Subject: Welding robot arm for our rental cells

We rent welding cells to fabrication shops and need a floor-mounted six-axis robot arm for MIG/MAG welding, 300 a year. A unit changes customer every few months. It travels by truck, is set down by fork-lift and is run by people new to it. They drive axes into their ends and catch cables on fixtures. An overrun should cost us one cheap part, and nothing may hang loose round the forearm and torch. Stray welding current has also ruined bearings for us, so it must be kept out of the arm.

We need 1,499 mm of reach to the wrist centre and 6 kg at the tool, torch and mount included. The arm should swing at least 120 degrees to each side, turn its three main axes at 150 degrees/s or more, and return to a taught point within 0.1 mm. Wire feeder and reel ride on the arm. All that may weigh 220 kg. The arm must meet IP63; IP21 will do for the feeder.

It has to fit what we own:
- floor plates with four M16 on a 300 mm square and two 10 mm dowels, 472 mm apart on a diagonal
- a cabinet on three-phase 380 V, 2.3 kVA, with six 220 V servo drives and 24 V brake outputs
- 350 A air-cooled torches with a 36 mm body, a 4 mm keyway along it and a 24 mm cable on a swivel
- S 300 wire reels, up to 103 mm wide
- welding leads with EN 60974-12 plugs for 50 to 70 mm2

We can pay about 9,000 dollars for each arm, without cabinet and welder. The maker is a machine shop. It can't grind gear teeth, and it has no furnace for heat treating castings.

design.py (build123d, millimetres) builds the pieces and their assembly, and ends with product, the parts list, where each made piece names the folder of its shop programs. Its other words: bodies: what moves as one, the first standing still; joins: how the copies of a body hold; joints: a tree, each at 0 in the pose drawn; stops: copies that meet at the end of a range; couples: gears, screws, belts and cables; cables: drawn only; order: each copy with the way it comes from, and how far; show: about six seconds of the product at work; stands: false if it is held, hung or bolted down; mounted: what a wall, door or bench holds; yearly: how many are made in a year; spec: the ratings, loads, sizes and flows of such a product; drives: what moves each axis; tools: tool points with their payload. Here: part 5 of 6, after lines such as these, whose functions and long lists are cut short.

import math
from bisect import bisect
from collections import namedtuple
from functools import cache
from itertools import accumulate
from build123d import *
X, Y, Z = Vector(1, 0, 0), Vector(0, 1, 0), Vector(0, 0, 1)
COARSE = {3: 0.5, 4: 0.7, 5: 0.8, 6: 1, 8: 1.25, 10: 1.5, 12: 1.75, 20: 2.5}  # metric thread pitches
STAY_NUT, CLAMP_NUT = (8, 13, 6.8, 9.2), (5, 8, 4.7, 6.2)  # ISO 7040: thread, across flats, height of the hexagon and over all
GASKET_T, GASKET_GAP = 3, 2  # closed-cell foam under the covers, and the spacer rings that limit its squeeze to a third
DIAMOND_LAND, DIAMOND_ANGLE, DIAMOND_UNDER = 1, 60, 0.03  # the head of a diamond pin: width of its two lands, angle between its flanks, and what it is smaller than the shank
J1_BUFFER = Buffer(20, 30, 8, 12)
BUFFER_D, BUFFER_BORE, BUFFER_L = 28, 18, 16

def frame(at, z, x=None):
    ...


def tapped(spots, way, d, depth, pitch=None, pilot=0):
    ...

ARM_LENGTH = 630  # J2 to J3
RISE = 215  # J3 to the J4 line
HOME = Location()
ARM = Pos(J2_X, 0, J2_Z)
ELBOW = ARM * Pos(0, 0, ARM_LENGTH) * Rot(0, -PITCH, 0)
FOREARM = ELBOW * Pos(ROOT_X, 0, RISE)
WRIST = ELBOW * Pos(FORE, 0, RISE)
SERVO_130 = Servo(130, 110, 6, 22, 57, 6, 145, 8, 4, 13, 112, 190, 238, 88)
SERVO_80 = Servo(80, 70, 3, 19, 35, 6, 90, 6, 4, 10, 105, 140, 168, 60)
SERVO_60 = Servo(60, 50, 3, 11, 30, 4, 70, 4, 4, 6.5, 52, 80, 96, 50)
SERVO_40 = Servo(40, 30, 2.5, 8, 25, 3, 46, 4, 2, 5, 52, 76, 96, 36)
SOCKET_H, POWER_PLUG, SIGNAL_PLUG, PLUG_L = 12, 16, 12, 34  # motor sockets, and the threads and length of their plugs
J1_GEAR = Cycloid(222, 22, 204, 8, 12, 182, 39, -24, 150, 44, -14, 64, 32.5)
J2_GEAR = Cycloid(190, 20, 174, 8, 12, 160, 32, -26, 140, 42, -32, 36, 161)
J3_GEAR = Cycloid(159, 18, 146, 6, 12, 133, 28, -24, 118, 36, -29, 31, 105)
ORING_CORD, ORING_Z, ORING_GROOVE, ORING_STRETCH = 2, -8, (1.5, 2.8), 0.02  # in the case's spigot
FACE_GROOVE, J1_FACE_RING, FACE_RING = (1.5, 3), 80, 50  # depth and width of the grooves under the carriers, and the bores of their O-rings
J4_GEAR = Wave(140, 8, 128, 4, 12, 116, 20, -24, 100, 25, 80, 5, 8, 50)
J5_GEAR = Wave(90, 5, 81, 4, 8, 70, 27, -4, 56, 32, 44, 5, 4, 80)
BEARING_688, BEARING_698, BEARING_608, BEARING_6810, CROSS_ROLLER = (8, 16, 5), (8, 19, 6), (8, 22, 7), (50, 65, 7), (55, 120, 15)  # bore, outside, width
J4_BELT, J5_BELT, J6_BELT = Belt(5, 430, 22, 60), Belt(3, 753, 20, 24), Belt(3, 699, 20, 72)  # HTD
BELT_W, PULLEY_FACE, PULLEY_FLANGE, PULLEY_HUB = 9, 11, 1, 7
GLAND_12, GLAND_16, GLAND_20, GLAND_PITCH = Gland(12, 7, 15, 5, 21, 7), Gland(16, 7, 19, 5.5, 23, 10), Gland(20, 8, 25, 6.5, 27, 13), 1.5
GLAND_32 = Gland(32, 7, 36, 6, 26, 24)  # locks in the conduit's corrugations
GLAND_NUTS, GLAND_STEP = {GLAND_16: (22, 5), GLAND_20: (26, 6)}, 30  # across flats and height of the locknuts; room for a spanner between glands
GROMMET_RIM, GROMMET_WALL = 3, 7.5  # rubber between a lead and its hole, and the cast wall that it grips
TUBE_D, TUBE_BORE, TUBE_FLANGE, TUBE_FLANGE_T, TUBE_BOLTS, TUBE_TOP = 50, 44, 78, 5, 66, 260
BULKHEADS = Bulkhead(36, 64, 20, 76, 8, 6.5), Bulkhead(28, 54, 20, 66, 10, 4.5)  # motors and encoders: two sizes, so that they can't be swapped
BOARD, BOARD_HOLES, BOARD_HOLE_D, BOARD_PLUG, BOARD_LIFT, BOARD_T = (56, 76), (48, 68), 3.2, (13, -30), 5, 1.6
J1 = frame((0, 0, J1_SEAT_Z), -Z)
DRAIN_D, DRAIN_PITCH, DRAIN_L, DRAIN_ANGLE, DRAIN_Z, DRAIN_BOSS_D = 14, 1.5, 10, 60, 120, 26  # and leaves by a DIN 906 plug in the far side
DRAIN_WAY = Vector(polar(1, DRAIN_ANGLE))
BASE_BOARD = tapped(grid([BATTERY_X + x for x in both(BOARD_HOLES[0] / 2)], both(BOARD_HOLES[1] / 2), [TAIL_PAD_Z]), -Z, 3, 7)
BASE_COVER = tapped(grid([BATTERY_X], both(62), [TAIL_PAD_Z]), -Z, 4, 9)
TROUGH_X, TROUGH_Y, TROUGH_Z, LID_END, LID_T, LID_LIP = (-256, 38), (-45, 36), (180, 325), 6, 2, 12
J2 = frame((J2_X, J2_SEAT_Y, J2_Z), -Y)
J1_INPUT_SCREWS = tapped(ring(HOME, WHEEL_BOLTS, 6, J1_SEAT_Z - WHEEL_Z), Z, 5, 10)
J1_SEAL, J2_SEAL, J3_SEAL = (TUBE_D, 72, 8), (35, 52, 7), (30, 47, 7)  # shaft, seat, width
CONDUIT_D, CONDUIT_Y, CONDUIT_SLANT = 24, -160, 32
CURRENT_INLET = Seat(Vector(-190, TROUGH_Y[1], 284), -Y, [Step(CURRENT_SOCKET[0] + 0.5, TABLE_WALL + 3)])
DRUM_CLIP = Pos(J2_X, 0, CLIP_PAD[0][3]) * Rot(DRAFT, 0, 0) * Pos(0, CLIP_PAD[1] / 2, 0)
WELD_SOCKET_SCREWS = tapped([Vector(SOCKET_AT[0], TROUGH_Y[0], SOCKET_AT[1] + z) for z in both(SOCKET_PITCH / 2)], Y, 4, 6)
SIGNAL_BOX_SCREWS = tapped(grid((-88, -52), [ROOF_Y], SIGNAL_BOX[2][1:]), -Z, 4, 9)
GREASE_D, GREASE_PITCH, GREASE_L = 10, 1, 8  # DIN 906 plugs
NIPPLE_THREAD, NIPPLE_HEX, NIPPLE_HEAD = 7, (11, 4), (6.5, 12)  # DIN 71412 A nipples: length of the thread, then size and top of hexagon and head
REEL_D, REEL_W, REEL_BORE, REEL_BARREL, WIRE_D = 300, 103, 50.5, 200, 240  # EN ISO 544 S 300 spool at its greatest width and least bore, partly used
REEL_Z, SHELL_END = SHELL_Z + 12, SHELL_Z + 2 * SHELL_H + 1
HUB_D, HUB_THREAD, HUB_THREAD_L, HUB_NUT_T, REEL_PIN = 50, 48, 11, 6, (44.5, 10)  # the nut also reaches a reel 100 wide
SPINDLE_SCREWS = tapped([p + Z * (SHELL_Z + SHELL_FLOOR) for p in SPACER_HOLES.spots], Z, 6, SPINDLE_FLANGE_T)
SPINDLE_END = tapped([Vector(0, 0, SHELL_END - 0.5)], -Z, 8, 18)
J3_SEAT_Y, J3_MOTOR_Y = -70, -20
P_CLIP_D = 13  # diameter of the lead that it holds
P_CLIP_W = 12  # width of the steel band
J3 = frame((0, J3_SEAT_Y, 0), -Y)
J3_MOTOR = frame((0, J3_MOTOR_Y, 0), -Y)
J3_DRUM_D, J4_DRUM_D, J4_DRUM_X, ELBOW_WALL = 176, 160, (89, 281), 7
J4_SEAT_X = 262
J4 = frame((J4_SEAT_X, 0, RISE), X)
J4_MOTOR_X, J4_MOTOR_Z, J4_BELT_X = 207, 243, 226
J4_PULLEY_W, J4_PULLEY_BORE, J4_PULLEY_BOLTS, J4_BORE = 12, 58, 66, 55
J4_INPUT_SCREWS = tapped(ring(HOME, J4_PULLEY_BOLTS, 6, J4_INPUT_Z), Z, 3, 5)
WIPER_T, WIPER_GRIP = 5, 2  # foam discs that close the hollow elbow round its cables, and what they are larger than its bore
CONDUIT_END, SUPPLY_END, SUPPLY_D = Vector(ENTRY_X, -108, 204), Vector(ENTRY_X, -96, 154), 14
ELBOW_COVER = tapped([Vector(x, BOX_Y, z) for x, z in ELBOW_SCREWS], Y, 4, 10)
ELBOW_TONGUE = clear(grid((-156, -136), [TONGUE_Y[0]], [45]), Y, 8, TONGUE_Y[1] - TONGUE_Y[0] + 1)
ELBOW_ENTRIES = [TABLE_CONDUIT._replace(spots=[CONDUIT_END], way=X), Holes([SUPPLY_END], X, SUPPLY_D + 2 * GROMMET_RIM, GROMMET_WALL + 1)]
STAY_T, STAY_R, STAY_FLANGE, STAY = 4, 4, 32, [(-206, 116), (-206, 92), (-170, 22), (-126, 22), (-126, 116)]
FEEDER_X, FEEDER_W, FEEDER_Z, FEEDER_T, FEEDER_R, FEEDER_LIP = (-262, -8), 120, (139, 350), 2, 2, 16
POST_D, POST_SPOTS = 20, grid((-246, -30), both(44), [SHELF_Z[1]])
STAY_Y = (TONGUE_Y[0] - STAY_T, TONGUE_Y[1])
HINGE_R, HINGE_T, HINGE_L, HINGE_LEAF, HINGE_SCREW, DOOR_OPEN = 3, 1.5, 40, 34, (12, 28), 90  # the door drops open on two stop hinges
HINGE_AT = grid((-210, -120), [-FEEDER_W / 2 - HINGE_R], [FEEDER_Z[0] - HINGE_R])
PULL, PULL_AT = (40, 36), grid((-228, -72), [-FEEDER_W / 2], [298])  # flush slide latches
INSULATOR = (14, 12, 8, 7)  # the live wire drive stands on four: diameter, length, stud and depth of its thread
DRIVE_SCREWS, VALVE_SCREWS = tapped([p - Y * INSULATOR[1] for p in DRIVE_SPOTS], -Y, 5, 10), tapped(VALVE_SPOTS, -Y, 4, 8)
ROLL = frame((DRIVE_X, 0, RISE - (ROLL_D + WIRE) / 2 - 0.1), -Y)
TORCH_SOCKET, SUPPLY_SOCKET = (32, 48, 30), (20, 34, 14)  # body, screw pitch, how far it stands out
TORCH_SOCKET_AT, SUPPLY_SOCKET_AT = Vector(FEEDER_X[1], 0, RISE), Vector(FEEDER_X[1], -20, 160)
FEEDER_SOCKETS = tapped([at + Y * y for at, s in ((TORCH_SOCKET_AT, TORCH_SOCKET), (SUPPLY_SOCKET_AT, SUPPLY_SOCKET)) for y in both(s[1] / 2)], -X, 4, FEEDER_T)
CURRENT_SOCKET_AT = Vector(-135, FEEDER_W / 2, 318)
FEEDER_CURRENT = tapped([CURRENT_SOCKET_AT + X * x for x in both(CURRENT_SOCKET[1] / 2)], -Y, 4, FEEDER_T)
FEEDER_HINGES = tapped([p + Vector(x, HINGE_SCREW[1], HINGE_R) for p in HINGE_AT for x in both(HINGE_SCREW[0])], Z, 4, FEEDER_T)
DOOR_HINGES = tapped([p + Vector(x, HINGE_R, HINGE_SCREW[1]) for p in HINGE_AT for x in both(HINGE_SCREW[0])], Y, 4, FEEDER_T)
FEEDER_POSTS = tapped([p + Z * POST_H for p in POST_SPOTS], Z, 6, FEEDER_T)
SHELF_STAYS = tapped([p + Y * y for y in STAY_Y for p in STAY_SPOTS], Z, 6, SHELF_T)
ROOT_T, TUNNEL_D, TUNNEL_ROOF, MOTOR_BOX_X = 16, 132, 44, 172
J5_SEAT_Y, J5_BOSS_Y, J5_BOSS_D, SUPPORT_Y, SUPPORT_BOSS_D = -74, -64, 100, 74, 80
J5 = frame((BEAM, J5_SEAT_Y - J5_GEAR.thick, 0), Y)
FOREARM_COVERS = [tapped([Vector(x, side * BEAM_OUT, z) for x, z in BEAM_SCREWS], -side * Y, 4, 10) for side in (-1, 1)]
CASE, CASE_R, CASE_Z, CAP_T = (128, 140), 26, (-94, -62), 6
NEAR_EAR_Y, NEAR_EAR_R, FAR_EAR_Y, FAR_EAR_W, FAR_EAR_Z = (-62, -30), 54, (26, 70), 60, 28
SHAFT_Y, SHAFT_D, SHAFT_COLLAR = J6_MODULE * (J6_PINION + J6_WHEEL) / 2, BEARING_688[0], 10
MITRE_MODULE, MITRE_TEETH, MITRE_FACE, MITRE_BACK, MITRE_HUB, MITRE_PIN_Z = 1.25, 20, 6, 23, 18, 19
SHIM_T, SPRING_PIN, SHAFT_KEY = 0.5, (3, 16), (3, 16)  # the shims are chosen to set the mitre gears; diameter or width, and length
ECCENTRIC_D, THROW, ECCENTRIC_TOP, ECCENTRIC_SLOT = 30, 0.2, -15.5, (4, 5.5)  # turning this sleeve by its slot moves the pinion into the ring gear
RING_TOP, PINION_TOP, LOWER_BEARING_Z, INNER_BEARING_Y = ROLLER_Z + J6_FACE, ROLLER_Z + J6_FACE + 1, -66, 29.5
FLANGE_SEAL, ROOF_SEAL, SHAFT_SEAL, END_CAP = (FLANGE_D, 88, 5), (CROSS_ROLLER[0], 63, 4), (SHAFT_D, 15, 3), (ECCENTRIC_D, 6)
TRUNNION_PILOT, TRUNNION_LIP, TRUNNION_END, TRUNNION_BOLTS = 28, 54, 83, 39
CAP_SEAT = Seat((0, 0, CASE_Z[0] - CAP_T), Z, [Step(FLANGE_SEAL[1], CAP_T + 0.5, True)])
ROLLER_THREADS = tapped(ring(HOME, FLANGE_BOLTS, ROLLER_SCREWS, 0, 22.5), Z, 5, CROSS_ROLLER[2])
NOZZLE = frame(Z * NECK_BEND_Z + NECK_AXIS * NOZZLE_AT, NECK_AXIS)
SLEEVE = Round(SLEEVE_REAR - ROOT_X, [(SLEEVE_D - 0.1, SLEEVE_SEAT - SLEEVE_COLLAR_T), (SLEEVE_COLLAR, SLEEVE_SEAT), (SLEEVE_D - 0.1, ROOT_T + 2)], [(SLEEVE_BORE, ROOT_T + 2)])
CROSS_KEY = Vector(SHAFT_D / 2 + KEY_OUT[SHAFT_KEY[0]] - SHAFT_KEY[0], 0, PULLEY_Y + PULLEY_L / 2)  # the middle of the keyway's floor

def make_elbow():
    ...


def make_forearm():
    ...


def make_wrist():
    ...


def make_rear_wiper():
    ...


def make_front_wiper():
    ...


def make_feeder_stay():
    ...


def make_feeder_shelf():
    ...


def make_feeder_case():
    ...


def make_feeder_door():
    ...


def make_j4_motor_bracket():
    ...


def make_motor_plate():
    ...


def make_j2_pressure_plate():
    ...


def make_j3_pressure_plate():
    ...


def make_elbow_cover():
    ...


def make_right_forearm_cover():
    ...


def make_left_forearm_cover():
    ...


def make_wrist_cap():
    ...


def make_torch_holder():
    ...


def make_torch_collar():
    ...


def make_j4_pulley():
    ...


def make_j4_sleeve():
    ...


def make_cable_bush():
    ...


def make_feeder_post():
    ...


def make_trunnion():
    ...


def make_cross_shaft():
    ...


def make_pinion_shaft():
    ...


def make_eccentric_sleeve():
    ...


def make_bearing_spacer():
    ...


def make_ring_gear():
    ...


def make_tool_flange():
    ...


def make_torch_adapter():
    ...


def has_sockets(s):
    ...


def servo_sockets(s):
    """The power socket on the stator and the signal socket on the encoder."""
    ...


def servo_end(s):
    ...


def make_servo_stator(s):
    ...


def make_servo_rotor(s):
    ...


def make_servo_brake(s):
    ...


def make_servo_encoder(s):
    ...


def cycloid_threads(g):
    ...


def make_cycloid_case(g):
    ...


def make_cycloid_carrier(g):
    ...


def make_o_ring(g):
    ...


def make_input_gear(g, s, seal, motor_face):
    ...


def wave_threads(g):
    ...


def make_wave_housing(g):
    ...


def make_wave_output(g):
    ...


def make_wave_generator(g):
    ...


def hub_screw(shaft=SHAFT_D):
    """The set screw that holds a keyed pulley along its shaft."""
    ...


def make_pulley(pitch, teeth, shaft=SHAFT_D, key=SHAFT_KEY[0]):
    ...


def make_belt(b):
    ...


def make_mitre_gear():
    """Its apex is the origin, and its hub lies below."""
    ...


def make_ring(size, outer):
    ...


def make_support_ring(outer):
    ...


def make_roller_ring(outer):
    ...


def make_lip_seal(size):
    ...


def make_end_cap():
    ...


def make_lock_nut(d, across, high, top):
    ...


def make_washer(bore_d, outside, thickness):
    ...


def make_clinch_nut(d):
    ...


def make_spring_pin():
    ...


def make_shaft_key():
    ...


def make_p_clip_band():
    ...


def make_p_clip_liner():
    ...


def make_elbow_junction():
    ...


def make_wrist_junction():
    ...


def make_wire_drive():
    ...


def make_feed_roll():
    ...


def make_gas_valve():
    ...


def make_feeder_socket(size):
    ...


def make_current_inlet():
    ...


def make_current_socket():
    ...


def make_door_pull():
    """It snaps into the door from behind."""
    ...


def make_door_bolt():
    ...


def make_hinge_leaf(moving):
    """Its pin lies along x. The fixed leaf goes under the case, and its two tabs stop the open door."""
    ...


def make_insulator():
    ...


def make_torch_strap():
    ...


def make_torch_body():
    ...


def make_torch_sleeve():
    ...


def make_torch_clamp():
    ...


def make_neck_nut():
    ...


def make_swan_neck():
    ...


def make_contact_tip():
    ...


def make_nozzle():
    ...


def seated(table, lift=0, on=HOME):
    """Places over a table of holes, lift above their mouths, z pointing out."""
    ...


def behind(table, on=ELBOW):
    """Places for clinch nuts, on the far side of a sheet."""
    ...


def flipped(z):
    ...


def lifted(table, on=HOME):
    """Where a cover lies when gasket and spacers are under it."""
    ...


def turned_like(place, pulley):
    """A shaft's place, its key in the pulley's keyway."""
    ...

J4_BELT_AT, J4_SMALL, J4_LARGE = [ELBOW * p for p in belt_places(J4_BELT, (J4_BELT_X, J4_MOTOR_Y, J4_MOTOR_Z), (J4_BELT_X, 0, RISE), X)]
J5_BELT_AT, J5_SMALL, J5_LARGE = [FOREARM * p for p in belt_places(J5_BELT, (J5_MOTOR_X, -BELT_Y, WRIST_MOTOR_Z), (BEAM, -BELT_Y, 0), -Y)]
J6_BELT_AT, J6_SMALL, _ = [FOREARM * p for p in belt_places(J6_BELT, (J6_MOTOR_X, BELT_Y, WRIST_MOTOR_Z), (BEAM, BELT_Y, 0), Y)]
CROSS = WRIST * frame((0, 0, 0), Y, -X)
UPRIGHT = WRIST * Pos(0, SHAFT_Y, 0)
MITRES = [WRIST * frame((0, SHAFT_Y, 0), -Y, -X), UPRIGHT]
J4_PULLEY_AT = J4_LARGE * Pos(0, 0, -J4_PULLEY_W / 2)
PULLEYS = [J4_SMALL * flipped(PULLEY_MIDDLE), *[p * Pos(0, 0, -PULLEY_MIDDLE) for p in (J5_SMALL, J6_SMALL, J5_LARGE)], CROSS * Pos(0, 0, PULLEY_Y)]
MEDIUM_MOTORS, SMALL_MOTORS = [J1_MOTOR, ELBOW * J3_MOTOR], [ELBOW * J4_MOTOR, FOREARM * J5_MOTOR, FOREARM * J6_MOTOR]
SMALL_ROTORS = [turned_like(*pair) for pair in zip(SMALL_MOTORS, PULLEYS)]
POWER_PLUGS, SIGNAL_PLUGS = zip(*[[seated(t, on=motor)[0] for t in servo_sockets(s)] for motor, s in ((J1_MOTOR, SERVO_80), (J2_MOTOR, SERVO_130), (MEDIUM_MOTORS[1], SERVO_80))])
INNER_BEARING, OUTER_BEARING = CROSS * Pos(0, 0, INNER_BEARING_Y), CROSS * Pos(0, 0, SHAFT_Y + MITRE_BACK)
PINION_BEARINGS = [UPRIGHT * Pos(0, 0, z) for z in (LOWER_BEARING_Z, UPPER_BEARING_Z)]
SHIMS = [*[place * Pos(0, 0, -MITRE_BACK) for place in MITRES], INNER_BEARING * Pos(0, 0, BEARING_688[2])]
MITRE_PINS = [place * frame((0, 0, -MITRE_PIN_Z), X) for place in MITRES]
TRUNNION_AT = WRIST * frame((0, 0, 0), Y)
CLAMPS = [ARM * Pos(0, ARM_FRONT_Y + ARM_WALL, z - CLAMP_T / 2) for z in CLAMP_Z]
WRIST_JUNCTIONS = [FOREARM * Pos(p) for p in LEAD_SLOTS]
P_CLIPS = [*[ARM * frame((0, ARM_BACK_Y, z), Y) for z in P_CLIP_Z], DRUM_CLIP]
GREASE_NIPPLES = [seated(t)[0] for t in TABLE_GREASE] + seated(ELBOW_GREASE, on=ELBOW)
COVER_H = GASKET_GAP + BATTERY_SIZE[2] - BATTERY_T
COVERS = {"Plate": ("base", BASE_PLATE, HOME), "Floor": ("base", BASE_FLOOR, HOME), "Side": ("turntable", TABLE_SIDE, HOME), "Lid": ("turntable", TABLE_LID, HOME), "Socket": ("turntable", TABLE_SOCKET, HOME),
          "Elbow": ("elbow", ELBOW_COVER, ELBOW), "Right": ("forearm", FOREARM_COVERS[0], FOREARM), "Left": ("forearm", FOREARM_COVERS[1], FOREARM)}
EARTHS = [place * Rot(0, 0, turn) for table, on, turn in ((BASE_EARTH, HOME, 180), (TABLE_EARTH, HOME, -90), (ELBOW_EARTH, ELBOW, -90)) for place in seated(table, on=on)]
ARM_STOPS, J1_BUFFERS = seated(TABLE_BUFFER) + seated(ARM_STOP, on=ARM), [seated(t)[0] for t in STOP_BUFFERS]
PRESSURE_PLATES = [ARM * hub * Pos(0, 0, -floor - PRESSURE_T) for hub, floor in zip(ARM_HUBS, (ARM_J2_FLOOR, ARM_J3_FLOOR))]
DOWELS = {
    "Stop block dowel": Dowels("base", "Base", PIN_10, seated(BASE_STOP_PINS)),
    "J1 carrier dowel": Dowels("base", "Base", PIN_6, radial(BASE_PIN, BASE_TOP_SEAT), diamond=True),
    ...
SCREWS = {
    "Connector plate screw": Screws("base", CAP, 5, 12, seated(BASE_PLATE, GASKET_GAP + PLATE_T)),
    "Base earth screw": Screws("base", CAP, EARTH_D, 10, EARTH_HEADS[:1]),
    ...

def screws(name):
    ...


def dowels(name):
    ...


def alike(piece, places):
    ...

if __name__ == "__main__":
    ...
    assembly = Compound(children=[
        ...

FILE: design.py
        *alike(make_p_clip_band(), P_CLIPS),  # P-clip band
        *alike(make_p_clip_liner(), P_CLIPS),  # P-clip liner
        PRESSURE_PLATES[0] * make_j2_pressure_plate(),  # J2 pressure plate-1
        PRESSURE_PLATES[1] * make_j3_pressure_plate(),  # J3 pressure plate-1
        ARM * Pos(0, 0, ARM_LENGTH) * J3 * make_cycloid_carrier(J3_GEAR),  # J3 reducer carrier-1
        ELBOW * J3 * make_cycloid_case(J3_GEAR),  # J3 reducer case-1
        ELBOW * J3 * make_input_gear(J3_GEAR, SERVO_80, J3_SEAL, J3_SEAT_Y - J3_MOTOR_Y),  # J3 reducer input-1
        ELBOW * J3 * Pos(0, 0, ORING_Z) * make_o_ring(J3_GEAR),  # J3 O-ring-1
        ELBOW * J3_MOTOR * Pos(0, 0, SERVO_80.pilot + 1) * make_lip_seal(J3_SEAL),  # J3 seal-1
        ELBOW * make_elbow(),  # Elbow-1
        ELBOW * J4 * make_wave_housing(J4_GEAR),  # J4 reducer housing-1
        ELBOW * J4 * make_wave_output(J4_GEAR),  # J4 reducer output-1
        J4_LARGE * Pos(0, 0, J4_SEAT_X - J4_BELT_X) * make_wave_generator(J4_GEAR),  # J4 wave generator-1
        J4_PULLEY_AT * make_j4_pulley(),  # J4 pulley-1

        J4_BELT_AT * make_belt(J4_BELT),  # J4 belt-1
        PULLEYS[0] * make_pulley(J4_BELT.pitch, J4_BELT.small, SERVO_60.shaft, SERVO_60.key),  # J4 motor pulley-1
        ELBOW * make_j4_motor_bracket(),  # J4 motor bracket-1
        SMALL_MOTORS[0] * make_servo_stator(SERVO_60),  # J4 motor stator-1
        SMALL_ROTORS[0] * make_servo_rotor(SERVO_60),  # J4 motor rotor-1
        SMALL_MOTORS[0] * make_servo_brake(SERVO_60),  # J4 motor brake-1
        SMALL_MOTORS[0] * make_servo_encoder(SERVO_60),  # J4 motor encoder-1
        *alike(make_servo_stator(SERVO_40), SMALL_MOTORS[1:]),  # Small motor stator
        *alike(make_servo_rotor(SERVO_40), SMALL_ROTORS[1:]),  # Small motor rotor
        *alike(make_servo_brake(SERVO_40), SMALL_MOTORS[1:]),  # Small motor brake
        *alike(make_servo_encoder(SERVO_40), SMALL_MOTORS[1:]),  # Small motor encoder
        ELBOW * frame((J4_DRUM_X[0], 0, RISE), X) * make_cable_bush(),  # Cable bush-1
        ELBOW * frame((J4_DRUM_X[0], 0, RISE), X) * make_rear_wiper(),  # Rear wiper-1
        ELBOW * make_elbow_junction(),  # Elbow junction-1
        lifted(ELBOW_COVER, ELBOW) * make_elbow_cover(),  # Elbow cover-1
        *alike(make_feeder_stay(), [ELBOW * Pos(0, y, 0) for y in STAY_Y]),  # Feeder stay
        *alike(make_lock_nut(*STAY_NUT), [ELBOW * frame((p.X, STAY_Y[1] + STAY_T, p.Z), Y) for p in ELBOW_TONGUE.spots]),  # Stay nut
        ELBOW * make_feeder_shelf(),  # Feeder shelf-1
        *alike(make_feeder_post(), [ELBOW * Pos(p) for p in POST_SPOTS]),  # Feeder post
        *alike(make_clinch_nut(6), behind(SHELF_STAYS)),  # Shelf nut
        *alike(make_clinch_nut(6), behind(FEEDER_POSTS)),  # Post nut
        *alike(make_clinch_nut(4), behind(FEEDER_SOCKETS)),  # Socket nut
        *alike(make_clinch_nut(4), behind(FEEDER_HINGES)),  # Hinge nut
        *alike(make_clinch_nut(4), behind(DOOR_HINGES)),  # Door nut
        *alike(make_clinch_nut(4), behind(FEEDER_CURRENT)),  # Current socket nut
        ELBOW * make_feeder_case(),  # Feeder case-1
        ELBOW * make_feeder_door(),  # Feeder door-1
        *alike(make_door_pull(), [ELBOW * frame(p, -Y) for p in PULL_AT]),  # Door pull
        *alike(make_door_bolt(), [ELBOW * frame(p, -Y) for p in PULL_AT]),  # Door bolt
        *alike(make_hinge_leaf(False), [ELBOW * Pos(p) for p in HINGE_AT]),  # Hinge fixed leaf
        *alike(make_hinge_leaf(True), [ELBOW * Pos(p) for p in HINGE_AT]),  # Hinge door leaf
        *alike(make_insulator(), seated(DRIVE_SCREWS, on=ELBOW)),  # Drive insulator
        ELBOW * make_wire_drive(),  # Wire drive-1
        ELBOW * ROLL * make_feed_roll(),  # Feed roll-1
        ELBOW * make_gas_valve(),  # Gas valve-1
        ELBOW * frame(TORCH_SOCKET_AT, X) * make_feeder_socket(TORCH_SOCKET),  # Torch socket-1
        ELBOW * frame(SUPPLY_SOCKET_AT, X) * make_feeder_socket(SUPPLY_SOCKET),  # Supply socket-1
        ELBOW * frame(CURRENT_SOCKET_AT, Y) * make_current_socket(),  # Current socket-1
        frame(CURRENT_INLET.at, Y) * make_current_inlet(),  # Current inlet-1
        FOREARM * make_forearm(),  # Forearm-1
        FOREARM * frame((0, 0, 0), X) * make_j4_sleeve(),  # J4 sleeve-1
        *alike(make_front_wiper(), [FOREARM * frame((x, 0, 0), X) for x in (ROOT_T - WIPER_T, SLEEVE.start + 2)]),  # Front wiper
        *alike(make_wrist_junction(), WRIST_JUNCTIONS),  # Wrist junction
        *alike(make_motor_plate(), SMALL_MOTORS[1:]),  # Motor plate
        *alike(make_pulley(J5_BELT.pitch, J5_BELT.small), PULLEYS[1:3]),  # Wrist motor pulley
        PULLEYS[3] * make_pulley(J5_BELT.pitch, J5_BELT.large),  # J5 pulley-1
        PULLEYS[4] * make_pulley(J6_BELT.pitch, J6_BELT.large),  # J6 pulley-1
        J5_BELT_AT * make_belt(J5_BELT),  # J5 belt-1
        J6_BELT_AT * make_belt(J6_BELT),  # J6 belt-1
        FOREARM * J5 * make_wave_housing(J5_GEAR),  # J5 reducer housing-1
        FOREARM * J5 * make_wave_output(J5_GEAR),  # J5 reducer output-1
        turned_like(FOREARM * J5, PULLEYS[3]) * make_wave_generator(J5_GEAR),  # J5 wave generator-1
        TRUNNION_AT * Pos(0, 0, SUPPORT_Y) * make_support_ring(True),  # Support bearing outer ring-1
        TRUNNION_AT * Pos(0, 0, SUPPORT_Y) * make_support_ring(False),  # Support bearing inner ring-1
        lifted(FOREARM_COVERS[0], FOREARM) * make_right_forearm_cover(),  # Right forearm cover-1
        lifted(FOREARM_COVERS[1], FOREARM) * make_left_forearm_cover(),  # Left forearm cover-1
        WRIST * make_wrist(),  # Wrist-1
        TRUNNION_AT * make_trunnion(),  # Trunnion-1
        CROSS * make_cross_shaft(),  # Cross shaft-1
        UPRIGHT * make_pinion_shaft(),  # Pinion shaft-1
        *alike(make_mitre_gear(), MITRES),  # Mitre gear
        *alike(make_spring_pin(), MITRE_PINS),  # Mitre pin
        *alike(make_washer(SHAFT_D, SHAFT_COLLAR, SHIM_T), SHIMS),  # Shaft shim
        CROSS * frame(CROSS_KEY, X, Z) * make_shaft_key(),  # Pulley key-1
        UPRIGHT * make_eccentric_sleeve(),  # Eccentric sleeve-1
        UPRIGHT * Pos(THROW, 0, LOWER_BEARING_Z - SHIM_T) * make_washer(BEARING_608[1], ECCENTRIC_D - 0.2, SHIM_T),  # Sleeve shim-1
        *alike(make_ring(BEARING_608, True), PINION_BEARINGS),  # Pinion bearing outer ring
        *alike(make_ring(BEARING_608, False), PINION_BEARINGS),  # Pinion bearing inner ring
        UPRIGHT * make_bearing_spacer(),  # Bearing spacer-1
        OUTER_BEARING * make_ring(BEARING_698, True),  # Pulley bearing outer ring-1
        OUTER_BEARING * make_ring(BEARING_698, False),  # Pulley bearing inner ring-1
        TRUNNION_AT * flipped(TRUNNION_END) * make_lip_seal(SHAFT_SEAL),  # Shaft seal-1
        INNER_BEARING * make_ring(BEARING_688, True),  # Shaft bearing outer ring-1
        INNER_BEARING * make_ring(BEARING_688, False),  # Shaft bearing inner ring-1
        UPRIGHT * Pos(THROW, 0, FAR_EAR_Z) * make_end_cap(),  # End cap-1
        WRIST * flipped(PINION_TOP + ROOF_SEAL[2]) * make_lip_seal(ROOF_SEAL),  # Roof seal-1
        WRIST * Pos(0, 0, CASE_Z[0]) * make_roller_ring(True),  # Cross roller outer ring-1
        WRIST * Pos(0, 0, CASE_Z[0]) * make_roller_ring(False),  # Cross roller inner ring-1
        WRIST * make_ring_gear(),  # Ring gear-1
        WRIST * make_tool_flange(),  # Tool flange-1
        WRIST * make_wrist_cap(),  # Wrist cap-1
        WRIST * Pos(CAP_SEAT.at) * make_lip_seal(FLANGE_SEAL),  # Flange seal-1
        WRIST * make_torch_adapter(),  # Torch adapter-1
        WRIST * make_torch_holder(),  # Torch holder-1
        WRIST * make_torch_collar(),  # Torch collar-1
        WRIST * make_torch_strap(),  # Torch strap-1
        WRIST * make_torch_body(),  # Torch body-1
        WRIST * make_torch_sleeve(),  # Torch sleeve-1
        WRIST * make_torch_clamp(),  # Torch coupling-1
        WRIST * make_neck_nut(),  # Neck nut-1
        WRIST * make_swan_neck(),  # Swan neck-1
        WRIST * NOZZLE * make_contact_tip(),  # Contact tip-1
        WRIST * NOZZLE * make_nozzle(),  # Gas nozzle-1
        *dowels("Stop block dowel"),  # Stop block dowel
        *dowels("J1 carrier dowel"),  # J1 carrier dowel
        *dowels("J1 case dowel"),  # J1 case dowel
        *dowels("J2 case dowel"),  # J2 case dowel
        *dowels("Arm dowel"),  # Arm dowel
        *dowels("J3 case dowel"),  # J3 case dowel
        *dowels("J4 housing dowel"),  # J4 housing dowel
        *dowels("J4 output dowel"),  # J4 output dowel
        *dowels("J5 housing dowel"),  # J5 housing dowel
        *dowels("J5 output dowel"),  # J5 output dowel
        *dowels("Flange dowel"),  # Flange dowel
        *dowels("Holder dowel"),  # Holder dowel
        *dowels("Torch key"),  # Torch key
        *screws("Connector plate screw"),  # Connector plate screw
        *screws("Base earth screw"),  # Base earth screw
        *screws("Turntable earth screw"),  # Turntable earth screw
        *screws("Elbow earth screw"),  # Elbow earth screw
        *screws("Base plug"),  # Base plug
        *screws("Turntable plug"),  # Turntable plug
        *screws("Elbow plug"),  # Elbow plug
        *screws("Right beam plug"),  # Right beam plug
        *screws("Left beam plug"),  # Left beam plug
        *screws("Arm pinch screw"),  # Arm pinch screw
        *screws("Floor cover screw"),  # Floor cover screw
        *screws("Signal junction screw"),  # Signal junction screw
        *screws("Base clamp screw"),  # Base clamp screw
        *screws("Turntable clamp screw"),  # Turntable clamp screw
        *screws("P-clip screw"),  # P-clip screw
        *screws("Drum clip screw"),  # Drum clip screw
        *screws("Current inlet screw"),  # Current inlet screw
        *screws("Wrist junction screw"),  # Wrist junction screw
        *screws("Box blanking screw"),  # Box blanking screw
        *screws("Cover blanking screw"),  # Cover blanking screw
        *screws("Guide screw"),  # Guide screw
        *screws("Bulkhead screw"),  # Bulkhead screw
        *screws("Stop block screw"),  # Stop block screw
        *screws("Right fork screw"),  # Right fork screw
        *screws("Left fork screw"),  # Left fork screw
        *screws("Board screw"),  # Board screw
        *screws("Battery cover screw"),  # Battery cover screw
        *screws("Tube screw"),  # Tube screw
        *screws("J1 carrier screw"),  # J1 carrier screw
        *screws("J1 case screw"),  # J1 case screw
        *screws("Stop dog screw"),  # Stop dog screw
        *screws("Centre gear screw"),  # Centre gear screw
        *screws("Pinion set screw"),  # Pinion set screw
        *screws("J1 motor screw"),  # J1 motor screw
        *screws("J2 case screw"),  # J2 case screw
        *screws("J2 motor screw"),  # J2 motor screw
        *screws("J2 input screw"),  # J2 input screw
        *screws("Junction screw"),  # Junction screw
        *screws("Side cover screw"),  # Side cover screw
        *screws("Lid screw"),  # Lid screw
        *screws("Socket plate screw"),  # Socket plate screw
        *screws("Weld socket screw"),  # Weld socket screw
        *screws("Bracket screw"),  # Bracket screw
        *screws("Spindle screw"),  # Spindle screw
        *screws("J2 rim screw"),  # J2 rim screw
        *screws("J2 hub screw"),  # J2 hub screw
        *screws("J3 rim screw"),  # J3 rim screw
        *screws("J3 hub screw"),  # J3 hub screw
        *screws("Conduit clamp screw"),  # Conduit clamp screw
        *screws("J3 case screw"),  # J3 case screw
        *screws("J3 motor screw"),  # J3 motor screw
        *screws("J3 input screw"),  # J3 input screw
        *screws("J4 housing screw"),  # J4 housing screw
        *screws("J4 pulley screw"),  # J4 pulley screw
        *screws("J4 motor screw"),  # J4 motor screw
        *screws("J4 bracket screw"),  # J4 bracket screw
        *screws("Bush screw"),  # Bush screw
        *screws("Elbow junction screw"),  # Elbow junction screw
        *screws("Elbow cover screw"),  # Elbow cover screw
        *screws("Stay screw"),  # Stay screw
        *screws("Shelf screw"),  # Shelf screw
        *screws("Post screw"),  # Post screw
        *screws("Wire drive screw"),  # Wire drive screw
        *screws("Valve screw"),  # Valve screw
        *screws("Feeder socket screw"),  # Feeder socket screw
        *screws("Current socket screw"),  # Current socket screw
        *screws("Hinge screw"),  # Hinge screw
        *screws("Door screw"),  # Door screw
        *screws("J4 output screw"),  # J4 output screw
        *screws("J5 housing screw"),  # J5 housing screw
        *screws("J5 motor screw"),  # J5 motor screw
        *screws("J6 motor screw"),  # J6 motor screw
        *screws("J5 plate screw"),  # J5 plate screw
        *screws("J6 plate screw"),  # J6 plate screw
        *screws("Right cover screw"),  # Right cover screw
        *screws("Left cover screw"),  # Left cover screw
        *screws("J4 motor set screw"),  # J4 motor set screw
        *screws("J5 motor set screw"),  # J5 motor set screw
        *screws("J6 motor set screw"),  # J6 motor set screw
        *screws("J5 pulley set screw"),  # J5 pulley set screw
        *screws("J6 pulley set screw"),  # J6 pulley set screw
        *screws("Eccentric lock screw"),  # Eccentric lock screw
        *screws("J5 output screw"),  # J5 output screw
        *screws("Trunnion screw"),  # Trunnion screw
        *screws("Roller ring screw"),  # Roller ring screw
        *screws("Wrist cap screw"),  # Wrist cap screw
        *screws("Flange screw"),  # Flange screw
        *screws("Ring screw"),  # Ring screw
        *screws("Adapter screw"),  # Adapter screw
        *screws("Strap screw"),  # Strap screw
        *screws("Strap holder screw"),  # Strap holder screw
        *screws("Holder screw"),  # Holder screw
        *screws("Collar screw"),  # Collar screw
        *screws("Pinch screw"),  # Pinch screw
    ])


# ================================================================ the product
ORANGE, BLACK, WHITE = "#f28c0f paint", "#1b1b1b paint", "#e4e9f0 paint"
IRON, CAST_ALLOY, ALLOY, SHEET, GEAR_STEEL = "cast iron", "aluminium A356", "aluminium 6061-T6", "steel DC01", "case-hardening steel 16MnCr5"
FOAM = "foam", "black rubber"  # closed-cell EPDM
TEMPERED = "alloy steel 42CrMo4"  # quenched and tempered as sold; J6's thin ring gear is hobbed in it last and runs on a hardened pinion, in place of ground flanks
MADE = {
    "Base": (IRON, BLACK), "Turntable": (IRON, ORANGE), "Lower arm": (CAST_ALLOY, ORANGE), "Elbow": (CAST_ALLOY, ORANGE), "Forearm": (CAST_ALLOY, ORANGE), "Wrist": (CAST_ALLOY, ORANGE),
    "Plate gasket": FOAM, "Connector plate": (SHEET, BLACK), "Battery cover": (SHEET, BLACK), "Side cover": (SHEET, BLACK), "Trough lid": (SHEET, BLACK),
    "Socket plate": (SHEET, BLACK), "Spool bracket": ("mild steel S235", BLACK), "Feeder stay": ("aluminium 5052-H32", BLACK), "Feeder shelf": ("aluminium 5052-H32", BLACK),
    "Feeder case": ("aluminium 5052-H32", BLACK), "Feeder door": ("aluminium 5052-H32", BLACK), "J4 motor bracket": (SHEET, "zinc steel"), "Motor plate": (SHEET, "zinc steel"),
    "Stop block": ("steel C45", "blackened steel"), "Stop dog": ("steel C45", "blackened steel"), "Conduit clamp": ("acetal (POM)", "black plastic"),
    "Elbow cover": (ALLOY, BLACK), "Right forearm cover": (ALLOY, BLACK), "Left forearm cover": (ALLOY, BLACK), "Wrist cap": (ALLOY, ORANGE),
    "Torch holder": (ALLOY, WHITE), "Torch collar": (ALLOY, WHITE), "Torch adapter": ("phenolic laminate", WHITE),
    "Cable tube": ("steel C45", "steel"), "Centre gear": (GEAR_STEEL, "steel"), "J1 pinion": (GEAR_STEEL, "steel"), "J4 pulley": (ALLOY, "aluminium"),
    "J4 sleeve": ("acetal (POM)", "black plastic"), "Cable bush": ("acetal (POM)", "black plastic"), "Feeder post": (ALLOY, BLACK), "Spool spacer": ("acetal (POM)", "white plastic"),
    "Trunnion": ("steel C45", "steel"), "Cross shaft": ("steel C45", "steel"), "Pinion shaft": (TEMPERED, "steel"), "Ring gear": (TEMPERED, "steel"), "Tool flange": ("steel C45", "nickel"),
    "Battery gasket": FOAM, "Spool shell": ("PC", "clear"), "Battery board": ("FR4", "green"),
    "Side gasket": FOAM, "Lid gasket": FOAM, "Socket gasket": FOAM, "Elbow gasket": FOAM, "Forearm gasket": FOAM, "Rear wiper": FOAM, "Front wiper": FOAM,
    "Eccentric sleeve": ("steel C45", "steel"), "J2 pressure plate": ("mild steel S235", ORANGE), "J3 pressure plate": ("mild steel S235", ORANGE), "Wire guide": ("acetal (POM)", "white plastic"),
    "Bearing spacer": ("steel C45", "steel"), "Fork tube": (ALLOY, "aluminium"), "Floor cover": (SHEET, BLACK), "Floor gasket": FOAM, "Trunk clamp": ("acetal (POM)", "black plastic"), "Stop pin": (TEMPERED, "blackened steel"),
}


def bought(name, material, finish, grams, female=(), male=()):
    """A bought piece with its tables of tapped holes, and its studs as (diameter, pitch, length)."""
    threads = [{"male": False, "d": h.d, "pitch": h.pitch, "from": list(p), "to": list(p + Vector(h.way) * h.depth)} for h in female for p in h.spots]
    threads += [{"male": True, "d": d, "pitch": pitch, "from": [0, 0, 0], "to": [0, 0, -length]} for d, pitch, length in male]
    return {"bought": name, "material": material, "finish": finish, "grams": grams, "threads": threads}


def servo(kind, name, s, grams):
    power, signal = [[t] for t in servo_sockets(s)] if has_sockets(s) else ([], [])
    return {f"{kind} motor stator": bought(name, "aluminium", BLACK, round(0.5 * grams), power), f"{kind} motor rotor": bought(name, "steel", "steel", round(0.25 * grams), [servo_end(s)] * has_sockets(s)),
            f"{kind} motor brake": bought(name, "steel", BLACK, round(0.2 * grams)), f"{kind} motor encoder": bought(name, "PA6-GF30", "black plastic", round(0.05 * grams), signal)}


def cycloid(joint, name, g, grams, input_threads=()):
    name = f"cycloidal reducer {name}, ratio {g.ratio}, with its main bearings"
    return {f"{joint} reducer case": bought(name, "steel", "blackened steel", grams[0]), f"{joint} reducer carrier": bought(name, "steel", "steel", grams[1], cycloid_threads(g)),
            f"{joint} reducer input": bought(name, "steel", "steel", grams[2], input_threads),
            f"{joint} O-ring": bought(f"O-ring NBR 70, bore {(g.case - 2 * ORING_GROOVE[0]) / (1 + ORING_STRETCH):.0f}, cord {ORING_CORD}, stretched into its groove", "rubber NBR", "black rubber", 2)}


def wave(joint, name, g, grams, input_threads=()):
    name = f"strain wave reducer {name}, ratio {g.ratio}, with its cross roller bearing"
    return {f"{joint} reducer housing": bought(name, "steel", "steel", grams[0]), f"{joint} reducer output": bought(name, "steel", "steel", grams[1], [wave_threads(g)]),
            f"{joint} wave generator": bought(name, "steel", "steel", grams[2], input_threads)}


def seal(size, grams, kind="radial shaft seal DIN 3760"):
    return bought("{} {} x {} x {}".format(kind, *size), "rubber NBR", "black rubber", grams)


def gland(g, grams, finish="black plastic"):
    return bought(f"cable gland M{g.d} x {GLAND_PITCH}, cable to {g.cable} mm, nylon, IP68", "PA6", finish, grams, male=[(g.d, GLAND_PITCH, g.thread)])


def grommet(lead, hole, wall, grams):
    return bought(f"rubber grommet {hole} x {lead} for a {wall} mm wall", "rubber EPDM", "black rubber", grams)


def pulley(pitch, teeth, grams, shaft=SHAFT_D):
    return bought(f"timing pulley HTD {pitch}M, {teeth} teeth, bore {shaft} with keyway", "aluminium", "aluminium", grams, [hub_screw(shaft)])


def gland_nut(g, finish):
    return bought(f"gland locknut M{g.d} x {GLAND_PITCH}", "PA6", finish, 1, [tapped([Vector()], Z, g.d, GLAND_NUTS[g][1], GLAND_PITCH)])


def stop_buffer(b, grams):
    return bought(f"stop buffer {b.d} x {b.length}, polyurethane on a steel core with M{b.stud} stud", "steel", "black rubber", grams, male=[(b.stud, COARSE[b.stud], b.reach)])


def steel_dowel(pin, diamond):
    size = f"{pin.d} m6 x {pin.length}"
    name = f"hardened diamond locating pin {size}, head {pin.d - DIAMOND_UNDER:g} x {pin.out}, steel" if diamond else f"hardened dowel pin {size}, steel, ISO 8734"
    return bought(name, "hardened steel, 60 HRC", "steel", round(0.0062 * pin.d ** 2 * pin.length, 1))


def timing_belt(b, grams):
    return bought(f"timing belt HTD {b.length}-{b.pitch}M-{BELT_W}", "rubber CR", "black rubber", grams)


def standoff(d, length, grams):
    inside = tapped([Vector(0, 0, length)], -Z, d, min(length - 0.5, 9))
    return bought(f"hexagon standoff M{d} x {length:g}, male-female", "brass", "nickel", grams, [inside], [(d, COARSE[d], d + 2)])


TORCH, DRIVE, HUB = "robot MIG torch 350 A, air-cooled, with an endless swivel for a hollow wrist", "wire drive with an insulated worm gear motor 24 V 40 W", "spool hub with spindle and drag brake for S 300 reels"
ROLLER = "cross roller bearing RU85, {} x {} x {}".format(*CROSS_ROLLER)
THIN_SEAL = "thin-section radial shaft seal"
SUPPORT = "ball bearing 6810-2RS, {} x {} x {}".format(*BEARING_6810)
LATCH, HINGE = "flush slide latch, snap-in, with a sprung bolt", f"stop hinge {HINGE_L} long, opens {DOOR_OPEN} degrees"
P_CLIP = f"P-clip {P_CLIP_D} mm, band {P_CLIP_W} wide, rubber-lined steel, M5"
BOUGHT = {
    **servo("Large", "AC servo motor 130 frame 220 V 1.5 kW 4.8 N m 3000 rpm (5000 at most), 24 V brake 10 N m, absolute encoder, thermal protector", SERVO_130, 8500),
    **servo("Medium", "AC servo motor 80 frame 220 V 750 W 2.4 N m 3000 rpm (5000 at most), 24 V brake 4 N m, absolute encoder, thermal protector", SERVO_80, 3600),
    **servo("J4", "AC servo motor 60 frame 220 V 200 W 0.64 N m 3000 rpm (6000 at most), 24 V brake 1.27 N m, absolute encoder, thermal protector", SERVO_60, 1100),
    **servo("Small", "AC servo motor 40 frame 220 V 150 W 0.48 N m 3000 rpm (5000 at most), 24 V brake 0.48 N m, absolute encoder, thermal protector", SERVO_40, 700),
    **cycloid("J1", "50C, hollow", J1_GEAR, (5700, 7800, 1100), [J1_INPUT_SCREWS]), **cycloid("J2", "60N", J2_GEAR, (3700, 5200, 400)), **cycloid("J3", "42N", J3_GEAR, (2500, 3550, 250)),
    **wave("J4", f"size 32, large-bore type, bore {J4_BORE}", J4_GEAR, (2000, 700, 800), [J4_INPUT_SCREWS]), **wave("J5", "size 20", J5_GEAR, (430, 170, 100)),
    "J1 seal": seal(J1_SEAL, 28), "J2 seal": seal(J2_SEAL, 14), "J3 seal": seal(J3_SEAL, 12), "Roof seal": seal(ROOF_SEAL, 5, THIN_SEAL), "Flange seal": seal(FLANGE_SEAL, 10, THIN_SEAL),
    "Shaft seal": seal(SHAFT_SEAL, 1, THIN_SEAL),
    "J1 face ring": {"bought": f"ORING {J1_FACE_RING}x{ORING_CORD}"}, "Face ring": {"bought": f"ORING {FACE_RING}x{ORING_CORD}"},
    "End cap": bought("sealing cap EC {} x {}".format(*END_CAP), "rubber NBR", "black rubber", 5),
    "J4 motor pulley": pulley(J4_BELT.pitch, J4_BELT.small, 30, SERVO_60.shaft), "Wrist motor pulley": pulley(J5_BELT.pitch, J5_BELT.small, 11),
    "J5 pulley": pulley(J5_BELT.pitch, J5_BELT.large, 15), "J6 pulley": pulley(J6_BELT.pitch, J6_BELT.large, 125),
    "J4 belt": timing_belt(J4_BELT, 14), "J5 belt": timing_belt(J5_BELT, 16), "J6 belt": timing_belt(J6_BELT, 15),
    "Mitre gear": bought(f"mitre gear module {MITRE_MODULE}, {MITRE_TEETH} teeth, hardened and ground, bore {SHAFT_D}", "steel", "steel", 27),
    "Mitre pin": bought("slotted spring pin ISO 8752 {} x {}, heavy duty".format(*SPRING_PIN), "spring steel", "blackened steel", 0.5),
    "Pulley key": bought("parallel key DIN6885 A {0} x {0} x {1}, steel C45".format(*SHAFT_KEY), "steel C45", "steel", 1.1),
    "Shaft shim": bought(f"shim ring {SHAFT_D} x {SHAFT_COLLAR} x {SHIM_T}", "steel", "steel", 0.1), "Sleeve shim": bought(f"shim ring {BEARING_608[1]} x {ECCENTRIC_D} x {SHIM_T}", "steel", "steel", 1.2),
    "Pinion bearing outer ring": {"bought": "BEARING 608"}, "Pinion bearing inner ring": {"bought": "BEARING 608"}, "Pulley bearing outer ring": {"bought": "BEARING 698"}, "Pulley bearing inner ring": {"bought": "BEARING 698"},
    "Shaft bearing outer ring": {"bought": "BEARING 688"}, "Shaft bearing inner ring": {"bought": "BEARING 688"},
    "Support bearing outer ring": bought(SUPPORT, "steel", "steel", 34), "Support bearing inner ring": bought(SUPPORT, "steel", "steel", 18),
    "Cross roller outer ring": bought(ROLLER, "steel", "steel", 640), "Cross roller inner ring": bought(ROLLER, "steel", "steel", 360, [ROLLER_THREADS]),
    **{name: steel_dowel(d.pin, d.diamond) for name, d in DOWELS.items()}, "Stay nut": {"bought": f"ISO7040 M{STAY_NUT[0]}"}, "Trunk clamp nut": {"bought": f"ISO7040 M{CLAMP_NUT[0]}"},
    **{f"{name} nut": {"bought": f"CLINCH M{d}"} for name, d in (("Shelf", 6), ("Post", 6), ("Socket", 4), ("Hinge", 4), ("Door", 4), ("Current socket", 4), ("Cover", 4))},
    **{f"{cover} spacer": bought(f"spacer ring {table.d + 0.3} x {2 * table.d} x {GASKET_GAP}", "steel", "zinc steel", 0.7) for cover, (_, table, _) in COVERS.items()},
    "Earth tag": bought("crimp ring terminal M5, bare, 1.5-2.5 mm2, protective earth", "copper", "tin", 0.8), "Earth washer": bought("spring lock washer M5, DIN 127 B", "spring steel", "zinc steel", 0.4),
    "P-clip band": bought(P_CLIP, "zinc steel", "zinc steel", 6.1), "P-clip liner": {**bought(P_CLIP, "rubber", "black rubber", 1.4), "flexible": True}, "Tube bush": bought(f"cable bush for a {TUBE_BORE} mm bore, push-in", "PA6", "black plastic", 8),
    **{name: bought(f"flange gasket for a bulkhead socket {b.wide} x {b.high}", "rubber NBR", "black rubber", 1) for name, b in zip(("Bulkhead gasket", "Encoder socket gasket"), BULKHEADS)},
    "Board standoff": standoff(BASE_BOARD.d, BOARD_LIFT, 1), "Cover standoff": standoff(BASE_COVER.d, COVER_H, 10),
    "Grease plug": bought("screw plug DIN 906 M10 x 1", "steel", "blackened steel", 4, male=[(GREASE_D, GREASE_PITCH, GREASE_L)]),
    "Drain plug": bought("screw plug DIN 906 M14 x 1.5", "steel", "blackened steel", 10, male=[(DRAIN_D, DRAIN_PITCH, DRAIN_L)]),
    "Grease nipple": bought("grease nipple DIN 71412 A M10 x 1", "steel", "blackened steel", 8, male=[(GREASE_D, GREASE_PITCH, NIPPLE_THREAD)]),
    "Battery gland": gland(GLAND_12, 4), "Cable gland": gland(GLAND_16, 7), "Weld lead gland": gland(GLAND_20, 13), "Liner gland": gland(GLAND_16, 7, "white plastic"),
    "Gland nut": gland_nut(GLAND_16, "white plastic"), "Weld gland nut": gland_nut(GLAND_20, "black plastic"),
    "Conduit gland": bought(f"conduit gland M{GLAND_32.d} x {GLAND_PITCH}, locks on {CONDUIT_D} mm corrugated conduit, IP66", "PA6", "black plastic", 22, male=[(GLAND_32.d, GLAND_PITCH, GLAND_32.thread)]),

    "Supply grommet": grommet(SUPPLY_D, ELBOW_ENTRIES[1].d, GROMMET_WALL, 3),
    "Motor plug": bought(f"circular motor plug M{POWER_PLUG}, keyed, 250 V 20 A", "zinc", "nickel", 35, male=[(POWER_PLUG, 1, 8)]),
    "Encoder plug": bought(f"circular encoder plug M{SIGNAL_PLUG}, keyed, 30 V 2 A", "zinc", "nickel", 20, male=[(SIGNAL_PLUG, 1, 8)]),
    "Encoder socket": bought("signal bulkhead socket, 40 poles, screened, 50 V 5 A", "aluminium", "dark grey paint", 95),
    "Bulkhead socket": bought("heavy-duty bulkhead socket, 32 poles and earth, 400 V 16 A", "aluminium", "dark grey paint", 140),
    "Weld socket": bought("socket for the welder's gas and control lines, with gas coupling and nine contacts, 24 V 5 A", "PA6-GF30", "dark grey plastic", 70, [WELD_SOCKET_SCREWS]),
    "Turntable junction": bought("terminal box with keyed, locking plugs of 35 and 24 poles, 400 V 16 A", "PA6", "grey plastic", 190),
    "Signal junction": bought("screened terminal box with keyed, locking plugs of 40 and 36 poles, 50 V 5 A, brass inserts", "PA6", "grey plastic", 100, [SIGNAL_BOX_SCREWS]),
    "Wrist junction": bought("feed-through terminal box with keyed, locking plugs of 6 and 8 poles, 250 V 5 A", "PA6", "grey plastic", 16),
    "Elbow junction": bought("terminal box with keyed, locking plugs of 24, 36, 6 and 8 poles, 400 V 16 A", "PA6", "grey plastic", 180),
    "Buffer": bought(f"buffer sleeve {BUFFER_D} x {BUFFER_BORE} H7 x {BUFFER_L}, steel with a 1.5 mm polyurethane tyre", "steel", "black rubber", 32), "J1 buffer": stop_buffer(J1_BUFFER, 25),
    "Spool spindle": bought(HUB, "aluminium", "aluminium", 300, [SPINDLE_SCREWS, SPINDLE_END]),
    "Spool hub": {**bought(HUB, "PA6", "white plastic", 210), "threads": [{"male": True, "d": HUB_THREAD, "pitch": 3, "from": [0, 0, REEL_Z + REEL_W + HUB_NUT_T], "to": [0, 0, REEL_Z + REEL_W + HUB_NUT_T - HUB_THREAD_L]}]},
    "Hub nut": bought("spool hub nut M48 x 3", "PA6", "white plastic", 20, [tapped([Vector()], Z, HUB_THREAD, HUB_NUT_T, 3)]),
    "Reel": bought("wire reel EN ISO 544 S 300", "PS", "#dfe8f7 plastic", 700), "Wire coil": bought("welding wire 1.2 mm G3Si1", "steel", "copper", 7800),
    "Shell knob": bought("star knob 44 with M8 stud", "PA6", "white plastic", 30, male=[(SPINDLE_END.d, SPINDLE_END.pitch, 15)]),
    "Wire drive": bought(DRIVE, "aluminium", "dark grey paint", 1500, [DRIVE_SCREWS]), "Feed roll": bought(DRIVE, "steel", "steel", 140),
    "Gas valve": bought("solenoid gas valve 24 V 5 W", "brass", "black plastic", 150, [VALVE_SCREWS]),
    "Torch socket": bought("central torch socket 350 A with gas and wire passages, insulated", "brass", "black plastic", 220), "Supply socket": bought("feeder supply socket with gas coupling and nine contacts, 24 V 5 A", "brass", "black plastic", 90),
    "Current socket": bought("welding current coupler EN 60974-12, panel socket and cable plug, 50 to 70 mm2, 13 mm pin, 400 A, insulated", "brass", "black plastic", 290),
    "Current inlet": bought("welding current panel socket EN 60974-12, 50 to 70 mm2, 13 mm pin, 400 A, insulated", "brass", "black plastic", 170),
    "Door pull": bought(LATCH, "ABS", "black plastic", 14), "Door bolt": bought(LATCH, "ABS", "black plastic", 4),
    "Hinge fixed leaf": bought(HINGE, "steel", BLACK, 22), "Hinge door leaf": bought(HINGE, "steel", BLACK, 15),
    "Drive insulator": bought(f"standoff insulator M{DRIVE_SCREWS.d} x {INSULATOR[1]}, 600 V, brass inserts", "PBT-GF30", "#8a2b1e plastic", 6,
                              [tapped([Z * INSULATOR[1]], -Z, DRIVE_SCREWS.d, INSULATOR[3])], [(DRIVE_SCREWS.d, DRIVE_SCREWS.pitch, INSULATOR[2])]),
    "Torch strap": bought("polyamide webbing strap 20 x 2, 46 long, with two brass eyelets for M4", "PA6", "black plastic", 2),
    "Torch body": bought(TORCH, "brass", "black plastic", 620), "Torch sleeve": bought(TORCH, "PA6-GF30", "#f28c0f plastic", 18), "Torch coupling": bought(TORCH, "aluminium", WHITE, 45),
    "Neck nut": bought(TORCH, "PA6-GF30", "#f28c0f plastic", 18), "Swan neck": bought(TORCH, "copper", "black plastic", 170), "Contact tip": bought(TORCH, "copper", "copper", 55),
    "Gas nozzle": bought(TORCH, "copper", "#ece8d4 paint", 75),
}


def copies(name, count):
    return [f"{name}-{k + 1}" for k in range(count)]


def one(*names, copy=1):
    return [f"{name}-{copy}" for name in names]


def motor(kind, copy, parts=("stator", "brake", "encoder")):
    return [f"{kind} motor {part}-{copy}" for part in parts]


def bearing(kind, k=1):
    return one(f"{kind} bearing outer ring", f"{kind} bearing inner ring", copy=k)


CLINCHED = [(nut, f"{sheet}-1") for name, count, sheet in (("Shelf", 4, "Feeder shelf"), ("Post", 4, "Feeder case"), ("Socket", 4, "Feeder case"), ("Hinge", 4, "Feeder case"), ("Current socket", 2, "Feeder case"),
                                                          ("Door", 4, "Feeder door"), ("Cover", 1, "Side cover")) for nut in copies(f"{name} nut", count)]
LINED = {"Plate": ("Plate gasket-1", "Connector plate"), "Floor": ("Floor gasket-1", "Floor cover"), "Side": ("Side gasket-1", "Side cover"), "Lid": ("Lid gasket-1", "Trough lid"), "Socket": ("Socket gasket-1", "Socket plate"),
         "Elbow": ("Elbow gasket-1", "Elbow cover"), "Right": ("Forearm gasket-1", "Right forearm cover"), "Left": ("Forearm gasket-2", "Left forearm cover")}
BODIES = {
    "base": one("Base"),
    "turntable": one("Turntable", "J1 reducer case", "J1 O-ring", "J1 seal", "Stop dog", "J2 reducer case", "J2 O-ring", "J2 seal", "Turntable junction", "Signal junction", "Current inlet", "Stop pin", "Buffer", "Side cover", "Cover nut", "Trough lid", "Socket plate", "Weld socket",
                     "Spool bracket", "Spool spacer", "Spool spindle", "Shell knob", "Wire guide", "Liner gland", "Side gasket", "Lid gasket", "Socket gasket", "Weld lead gland", "Weld gland nut", "Conduit gland")
                 + one("Earth tag", "Earth washer", copy=2) + motor("Medium", 1) + motor("Large", 1) + copies("Motor plug", 2) + copies("Encoder plug", 2) + copies("Cable gland", 4) + copies("Grease nipple", 2)
                 + copies("Spool shell", 2) + copies("Trunk clamp", 4)[2:] + copies("Trunk clamp nut", 2) + one("P-clip band", "P-clip liner", copy=3),
    "J1 input": one("J1 reducer input", "Centre gear"),
    "J1 rotor": one("Medium motor rotor", "J1 pinion"),
    "J2 rotor": one("Large motor rotor", "J2 reducer input"),
    "spool": one("Spool hub", "Reel", "Wire coil", "Hub nut"),
    "lower arm": one("Lower arm", "J2 reducer carrier", "J3 reducer carrier", "J2 pressure plate", "J3 pressure plate") + one("Stop pin", "Buffer", copy=2) + copies("Grease plug", 2)
                 + copies("Conduit clamp", 2) + copies("P-clip band", 2) + copies("P-clip liner", 2) + copies("Face ring", 3)[1:],
    "elbow": one("Elbow", "J3 reducer case", "J3 O-ring", "J3 seal", "J4 reducer housing", "J4 motor bracket", "Cable bush", "Elbow junction", "Elbow cover", "J4 belt", "Feeder shelf", "Feeder case", "Wire drive",
                 "Gas valve", "Torch socket", "Supply socket", "Current socket", "Gland nut", "Supply grommet", "Elbow gasket", "Rear wiper") + one("Conduit gland", "Liner gland", copy=2)
             + one("Earth tag", "Earth washer", "Motor plug", "Encoder plug", "Grease nipple", copy=3) + motor("Medium", 2) + motor("J4", 1) + copies("Cable gland", 6)[4:]
             + copies("Feeder stay", 2) + copies("Stay nut", 2) + copies("Feeder post", 4) + copies("Hinge fixed leaf", 2) + copies("Drive insulator", 4) + [nut for nut, sheet in CLINCHED if sheet in one("Feeder shelf", "Feeder case")],
    "door": one("Feeder door") + copies("Door pull", 2) + copies("Hinge door leaf", 2) + copies("Door nut", 4),
    "rear bolt": ["Door bolt-1"],
    "front bolt": ["Door bolt-2"],
    "J3 rotor": ["Medium motor rotor-2", "J3 reducer input-1"],
    "J4 input": one("J4 wave generator", "J4 pulley"),
    "J4 rotor": one("J4 motor rotor", "J4 motor pulley"),
    "feed roll": one("Feed roll"),
    "forearm": one("Forearm", "J4 reducer output", "J4 sleeve", "J5 reducer housing", "Support bearing outer ring", "Right forearm cover", "Left forearm cover", "J5 belt", "J6 belt")
               + motor("Small", 1) + motor("Small", 2) + copies("Forearm gasket", 2) + copies("Motor plate", 2) + copies("Wrist junction", 2) + copies("Front wiper", 2),
    "J5 input": one("J5 wave generator", "J5 pulley"),
    "J5 rotor": one("Small motor rotor", "Wrist motor pulley"),
    "J6 rotor": one("Small motor rotor", "Wrist motor pulley", copy=2),
    "wrist": one("Wrist", "J5 reducer output", "Trunnion", "Support bearing inner ring", "End cap", "Roof seal", "Cross roller outer ring", "Wrist cap", "Flange seal", "Shaft seal", "Eccentric sleeve", "Sleeve shim",
                 "Shaft bearing outer ring", "Pulley bearing outer ring") + copies("Pinion bearing outer ring", 2) + copies("Grease plug", 4)[2:],
    "cross shaft": one("Cross shaft", "Mitre gear", "Mitre pin", "Shaft shim", "J6 pulley", "Pulley key", "Shaft bearing inner ring", "Pulley bearing inner ring") + ["Shaft shim-3"],
    "pinion shaft": one("Pinion shaft", "Bearing spacer") + one("Mitre gear", "Mitre pin", "Shaft shim", copy=2) + copies("Pinion bearing inner ring", 2),
    "flange": one("Tool flange", "Cross roller inner ring", "Ring gear", "Torch adapter", "Torch strap", "Torch holder", "Torch collar", "Torch body", "Torch sleeve", "Torch coupling", "Neck nut", "Swan neck", "Contact tip", "Gas nozzle"),
}
for name, s in (SCREWS | DOWELS).items():
    BODIES[s.body] += copies(name, len(s.places))
for name, (body, table, _) in COVERS.items():
    BODIES[body] += copies(f"{name} spacer", len(table.spots))


def point(place, at=(0, 0, 0)):
    return [round(v, 3) for v in (place * Pos(at)).position]


def heading(place, way=Z):
    return [round(v, 6) for v in (place * Pos(Vector(way).normalized())).position - place.position]


def hinge(name, on, moves, place, way=Z, **more):
    return {"name": name, "type": "hinge", "on": on, "moves": moves, "at": point(place), "axis": heading(place, way), **more}


def put(names, way, travel, on=HOME):
    return {"put": names if isinstance(names, list) else [names], "from": heading(on, way), "travel": travel}


def screw_in(*names, past=10):
    return [put(copies(name, len(s.places)), Z, s.length + past, s.places[0]) for name in names for s in [SCREWS[name]]]


def press_in(*names):
    return [put(copies(name, len(d.places)), Z, d.pin.length, d.places[0]) for name in names for d in [DOWELS[name]]]


def turn_in(name, places, first=1, travel=20):
    return [put(f"{name}-{first + k}", Z, travel, place) for k, place in enumerate(places)]


def group(name, steps, way, travel, on=HOME):
    """Builds a group aside and brings it to its place."""
    return [{"group": name, "steps": steps}, put("@" + name, way, travel, on)]


def start(*names):
    return {"put": list(names)}


def cycloid_in(joint, place, *steps):
    unit = start(*one(*[f"{joint} reducer {part}" for part in ("case", "carrier", "input")]))
    return press_in(f"{joint} case dowel") + group(f"{joint} reducer", [unit, put(f"{joint} O-ring-1", -Z, 60, place), *steps], Z, 130, place) + screw_in(f"{joint} case screw")


WHOLE = ("stator", "rotor", "brake", "encoder")


def wrist_motor_in(joint, k):
    place = SMALL_MOTORS[k]
    steps = [start(*motor("Small", k, WHOLE)), put(f"Motor plate-{k}", Z, 30, place), *screw_in(f"{joint} motor screw", past=SERVO_40.encoder), put(f"Wrist motor pulley-{k}", Z, 25, place), *screw_in(f"{joint} motor set screw")]
    return group(f"{joint} motor", steps, Z, 130, place) + [wound(f"{joint} belt-1")] + screw_in(f"{joint} plate screw")


def through_door(names, *moves):
    return {"put": names, "path": [[move.length * v for v in heading(ELBOW, move)] for move in (*moves, Y * -FEEDER_W)]}


def cover_on(cover, *steps, travel=10):
    """The gasket is stuck to its cover and takes the spacers, so that they go on as one."""
    (_, table, on), (foam, piece) = COVERS[cover], LINED[cover]
    lined = [put(names, table.way, 10, on) for names in (foam, copies(f"{cover} spacer", len(table.spots)))]
    return group(piece, [start(f"{piece}-1"), *steps, *lined], -table.way, travel, on)


def clamp_in(k, pinch, *moves):
    """A clamp is closed on its cables outside, and goes in with them."""
    return [{"group": f"clamp {k}", "steps": [start(f"Conduit clamp-{k}"), put(pinch, Y, 30, CLAMPS[k - 1])]}, {"put": [f"@clamp {k}"], "path": [list(move) for move in moves]}]


def stop_in(k):
    place = ARM_STOPS[k - 1]
    return group(f"stop pin {k}", [start(f"Stop pin-{k}"), put(f"Buffer-{k}", Z, 20, place)], Z, 70, place)


def earth_on(link, k):
    return [put(f"{name}-{k + 1}", Z, 10, EARTHS[k]) for name in ("Earth tag", "Earth washer")] + screw_in(f"{link} earth screw")


def wound(name):
    """Wire is wound on its reel. A belt is looped over its pulleys with the motor slid in, and tensioned by sliding it back"""
    return {"put": [name], "in_place": "wound"}


ORDER = [
    start("Base-1"), *screw_in("Base plug"), *earth_on("Base", 0), put("Battery gland-1", -Z, 20), put("Drain plug-1", DRAIN_WAY, 20),
    *press_in("Stop block dowel", "J1 carrier dowel"), *group("stop block", [start("Stop block-1"), *turn_in("J1 buffer", J1_BUFFERS)], Z, 30), *screw_in("Stop block screw"),
    put(copies("Board standoff", 4), Z, 10), put("Battery board-1", Z, 10), *screw_in("Board screw"), put(copies("Cover standoff", 2), Z, 10),
    put("Battery gasket-1", Z, 40), put("Battery cover-1", Z, 40), *screw_in("Battery cover screw"), put("J1 face ring-1", Z, 10),
    *group("turntable", [start("Turntable-1"), put("J1 seal-1", -Z, 110), *cycloid_in("J1", J1, put("Centre gear-1", Z, 20), *screw_in("Centre gear screw")), put("Stop dog-1", -Z, 40), *screw_in("Stop dog screw")], Z, 40),
    *screw_in("J1 carrier screw"), put("Face ring-1", -Z, 10), put("Cable tube-1", -Z, 270), *screw_in("Tube screw"), {"put": ["Tube bush-1"], "path": [list(move) for move in (Z * 20, Vector(-70, sum(TROUGH_Y) / 2, 0), Z * 90)]},
    *cover_on("Plate"), *screw_in("Connector plate screw"), put(one("Bulkhead gasket", "Encoder socket gasket"), -X, 10), put(one("Bulkhead socket", "Encoder socket"), -X, 30), *screw_in("Bulkhead screw"),
    # The trunks are drawn up the tube before their contacts go into the plugs, and laid in their loop
    put("Trunk clamp-1", -Z, 120), put("Trunk clamp-2", -Z, 120), *screw_in("Base clamp screw"), *cover_on("Floor"), *screw_in("Floor cover screw"),
    # Liquid gasket goes under the J1 motor, the trough's two sockets, the wrist junctions, the trunnion and the wrist cap, and is not drawn
    *turn_in("Grease nipple", GREASE_NIPPLES[:2]), *group("J1 motor", [start(*motor("Medium", 1, WHOLE)), put("J1 pinion-1", -Z, 40), *screw_in("Pinion set screw")], Z, 60), *screw_in("J1 motor screw"),
    put("J2 seal-1", Y, 40), *cycloid_in("J2", J2), put(motor("Large", 1, WHOLE), Y, 80), *screw_in("J2 motor screw", "J2 input screw"),
    *turn_in("Motor plug", POWER_PLUGS[:2]), *turn_in("Encoder plug", SIGNAL_PLUGS[:2]), put(copies("Cable gland", 4), Y, 20), *stop_in(1),
    put("Current inlet-1", Y, 40), *screw_in("Current inlet screw"), put(one("P-clip band", "P-clip liner", copy=3), Z, 10, DRUM_CLIP), *screw_in("Drum clip screw"),
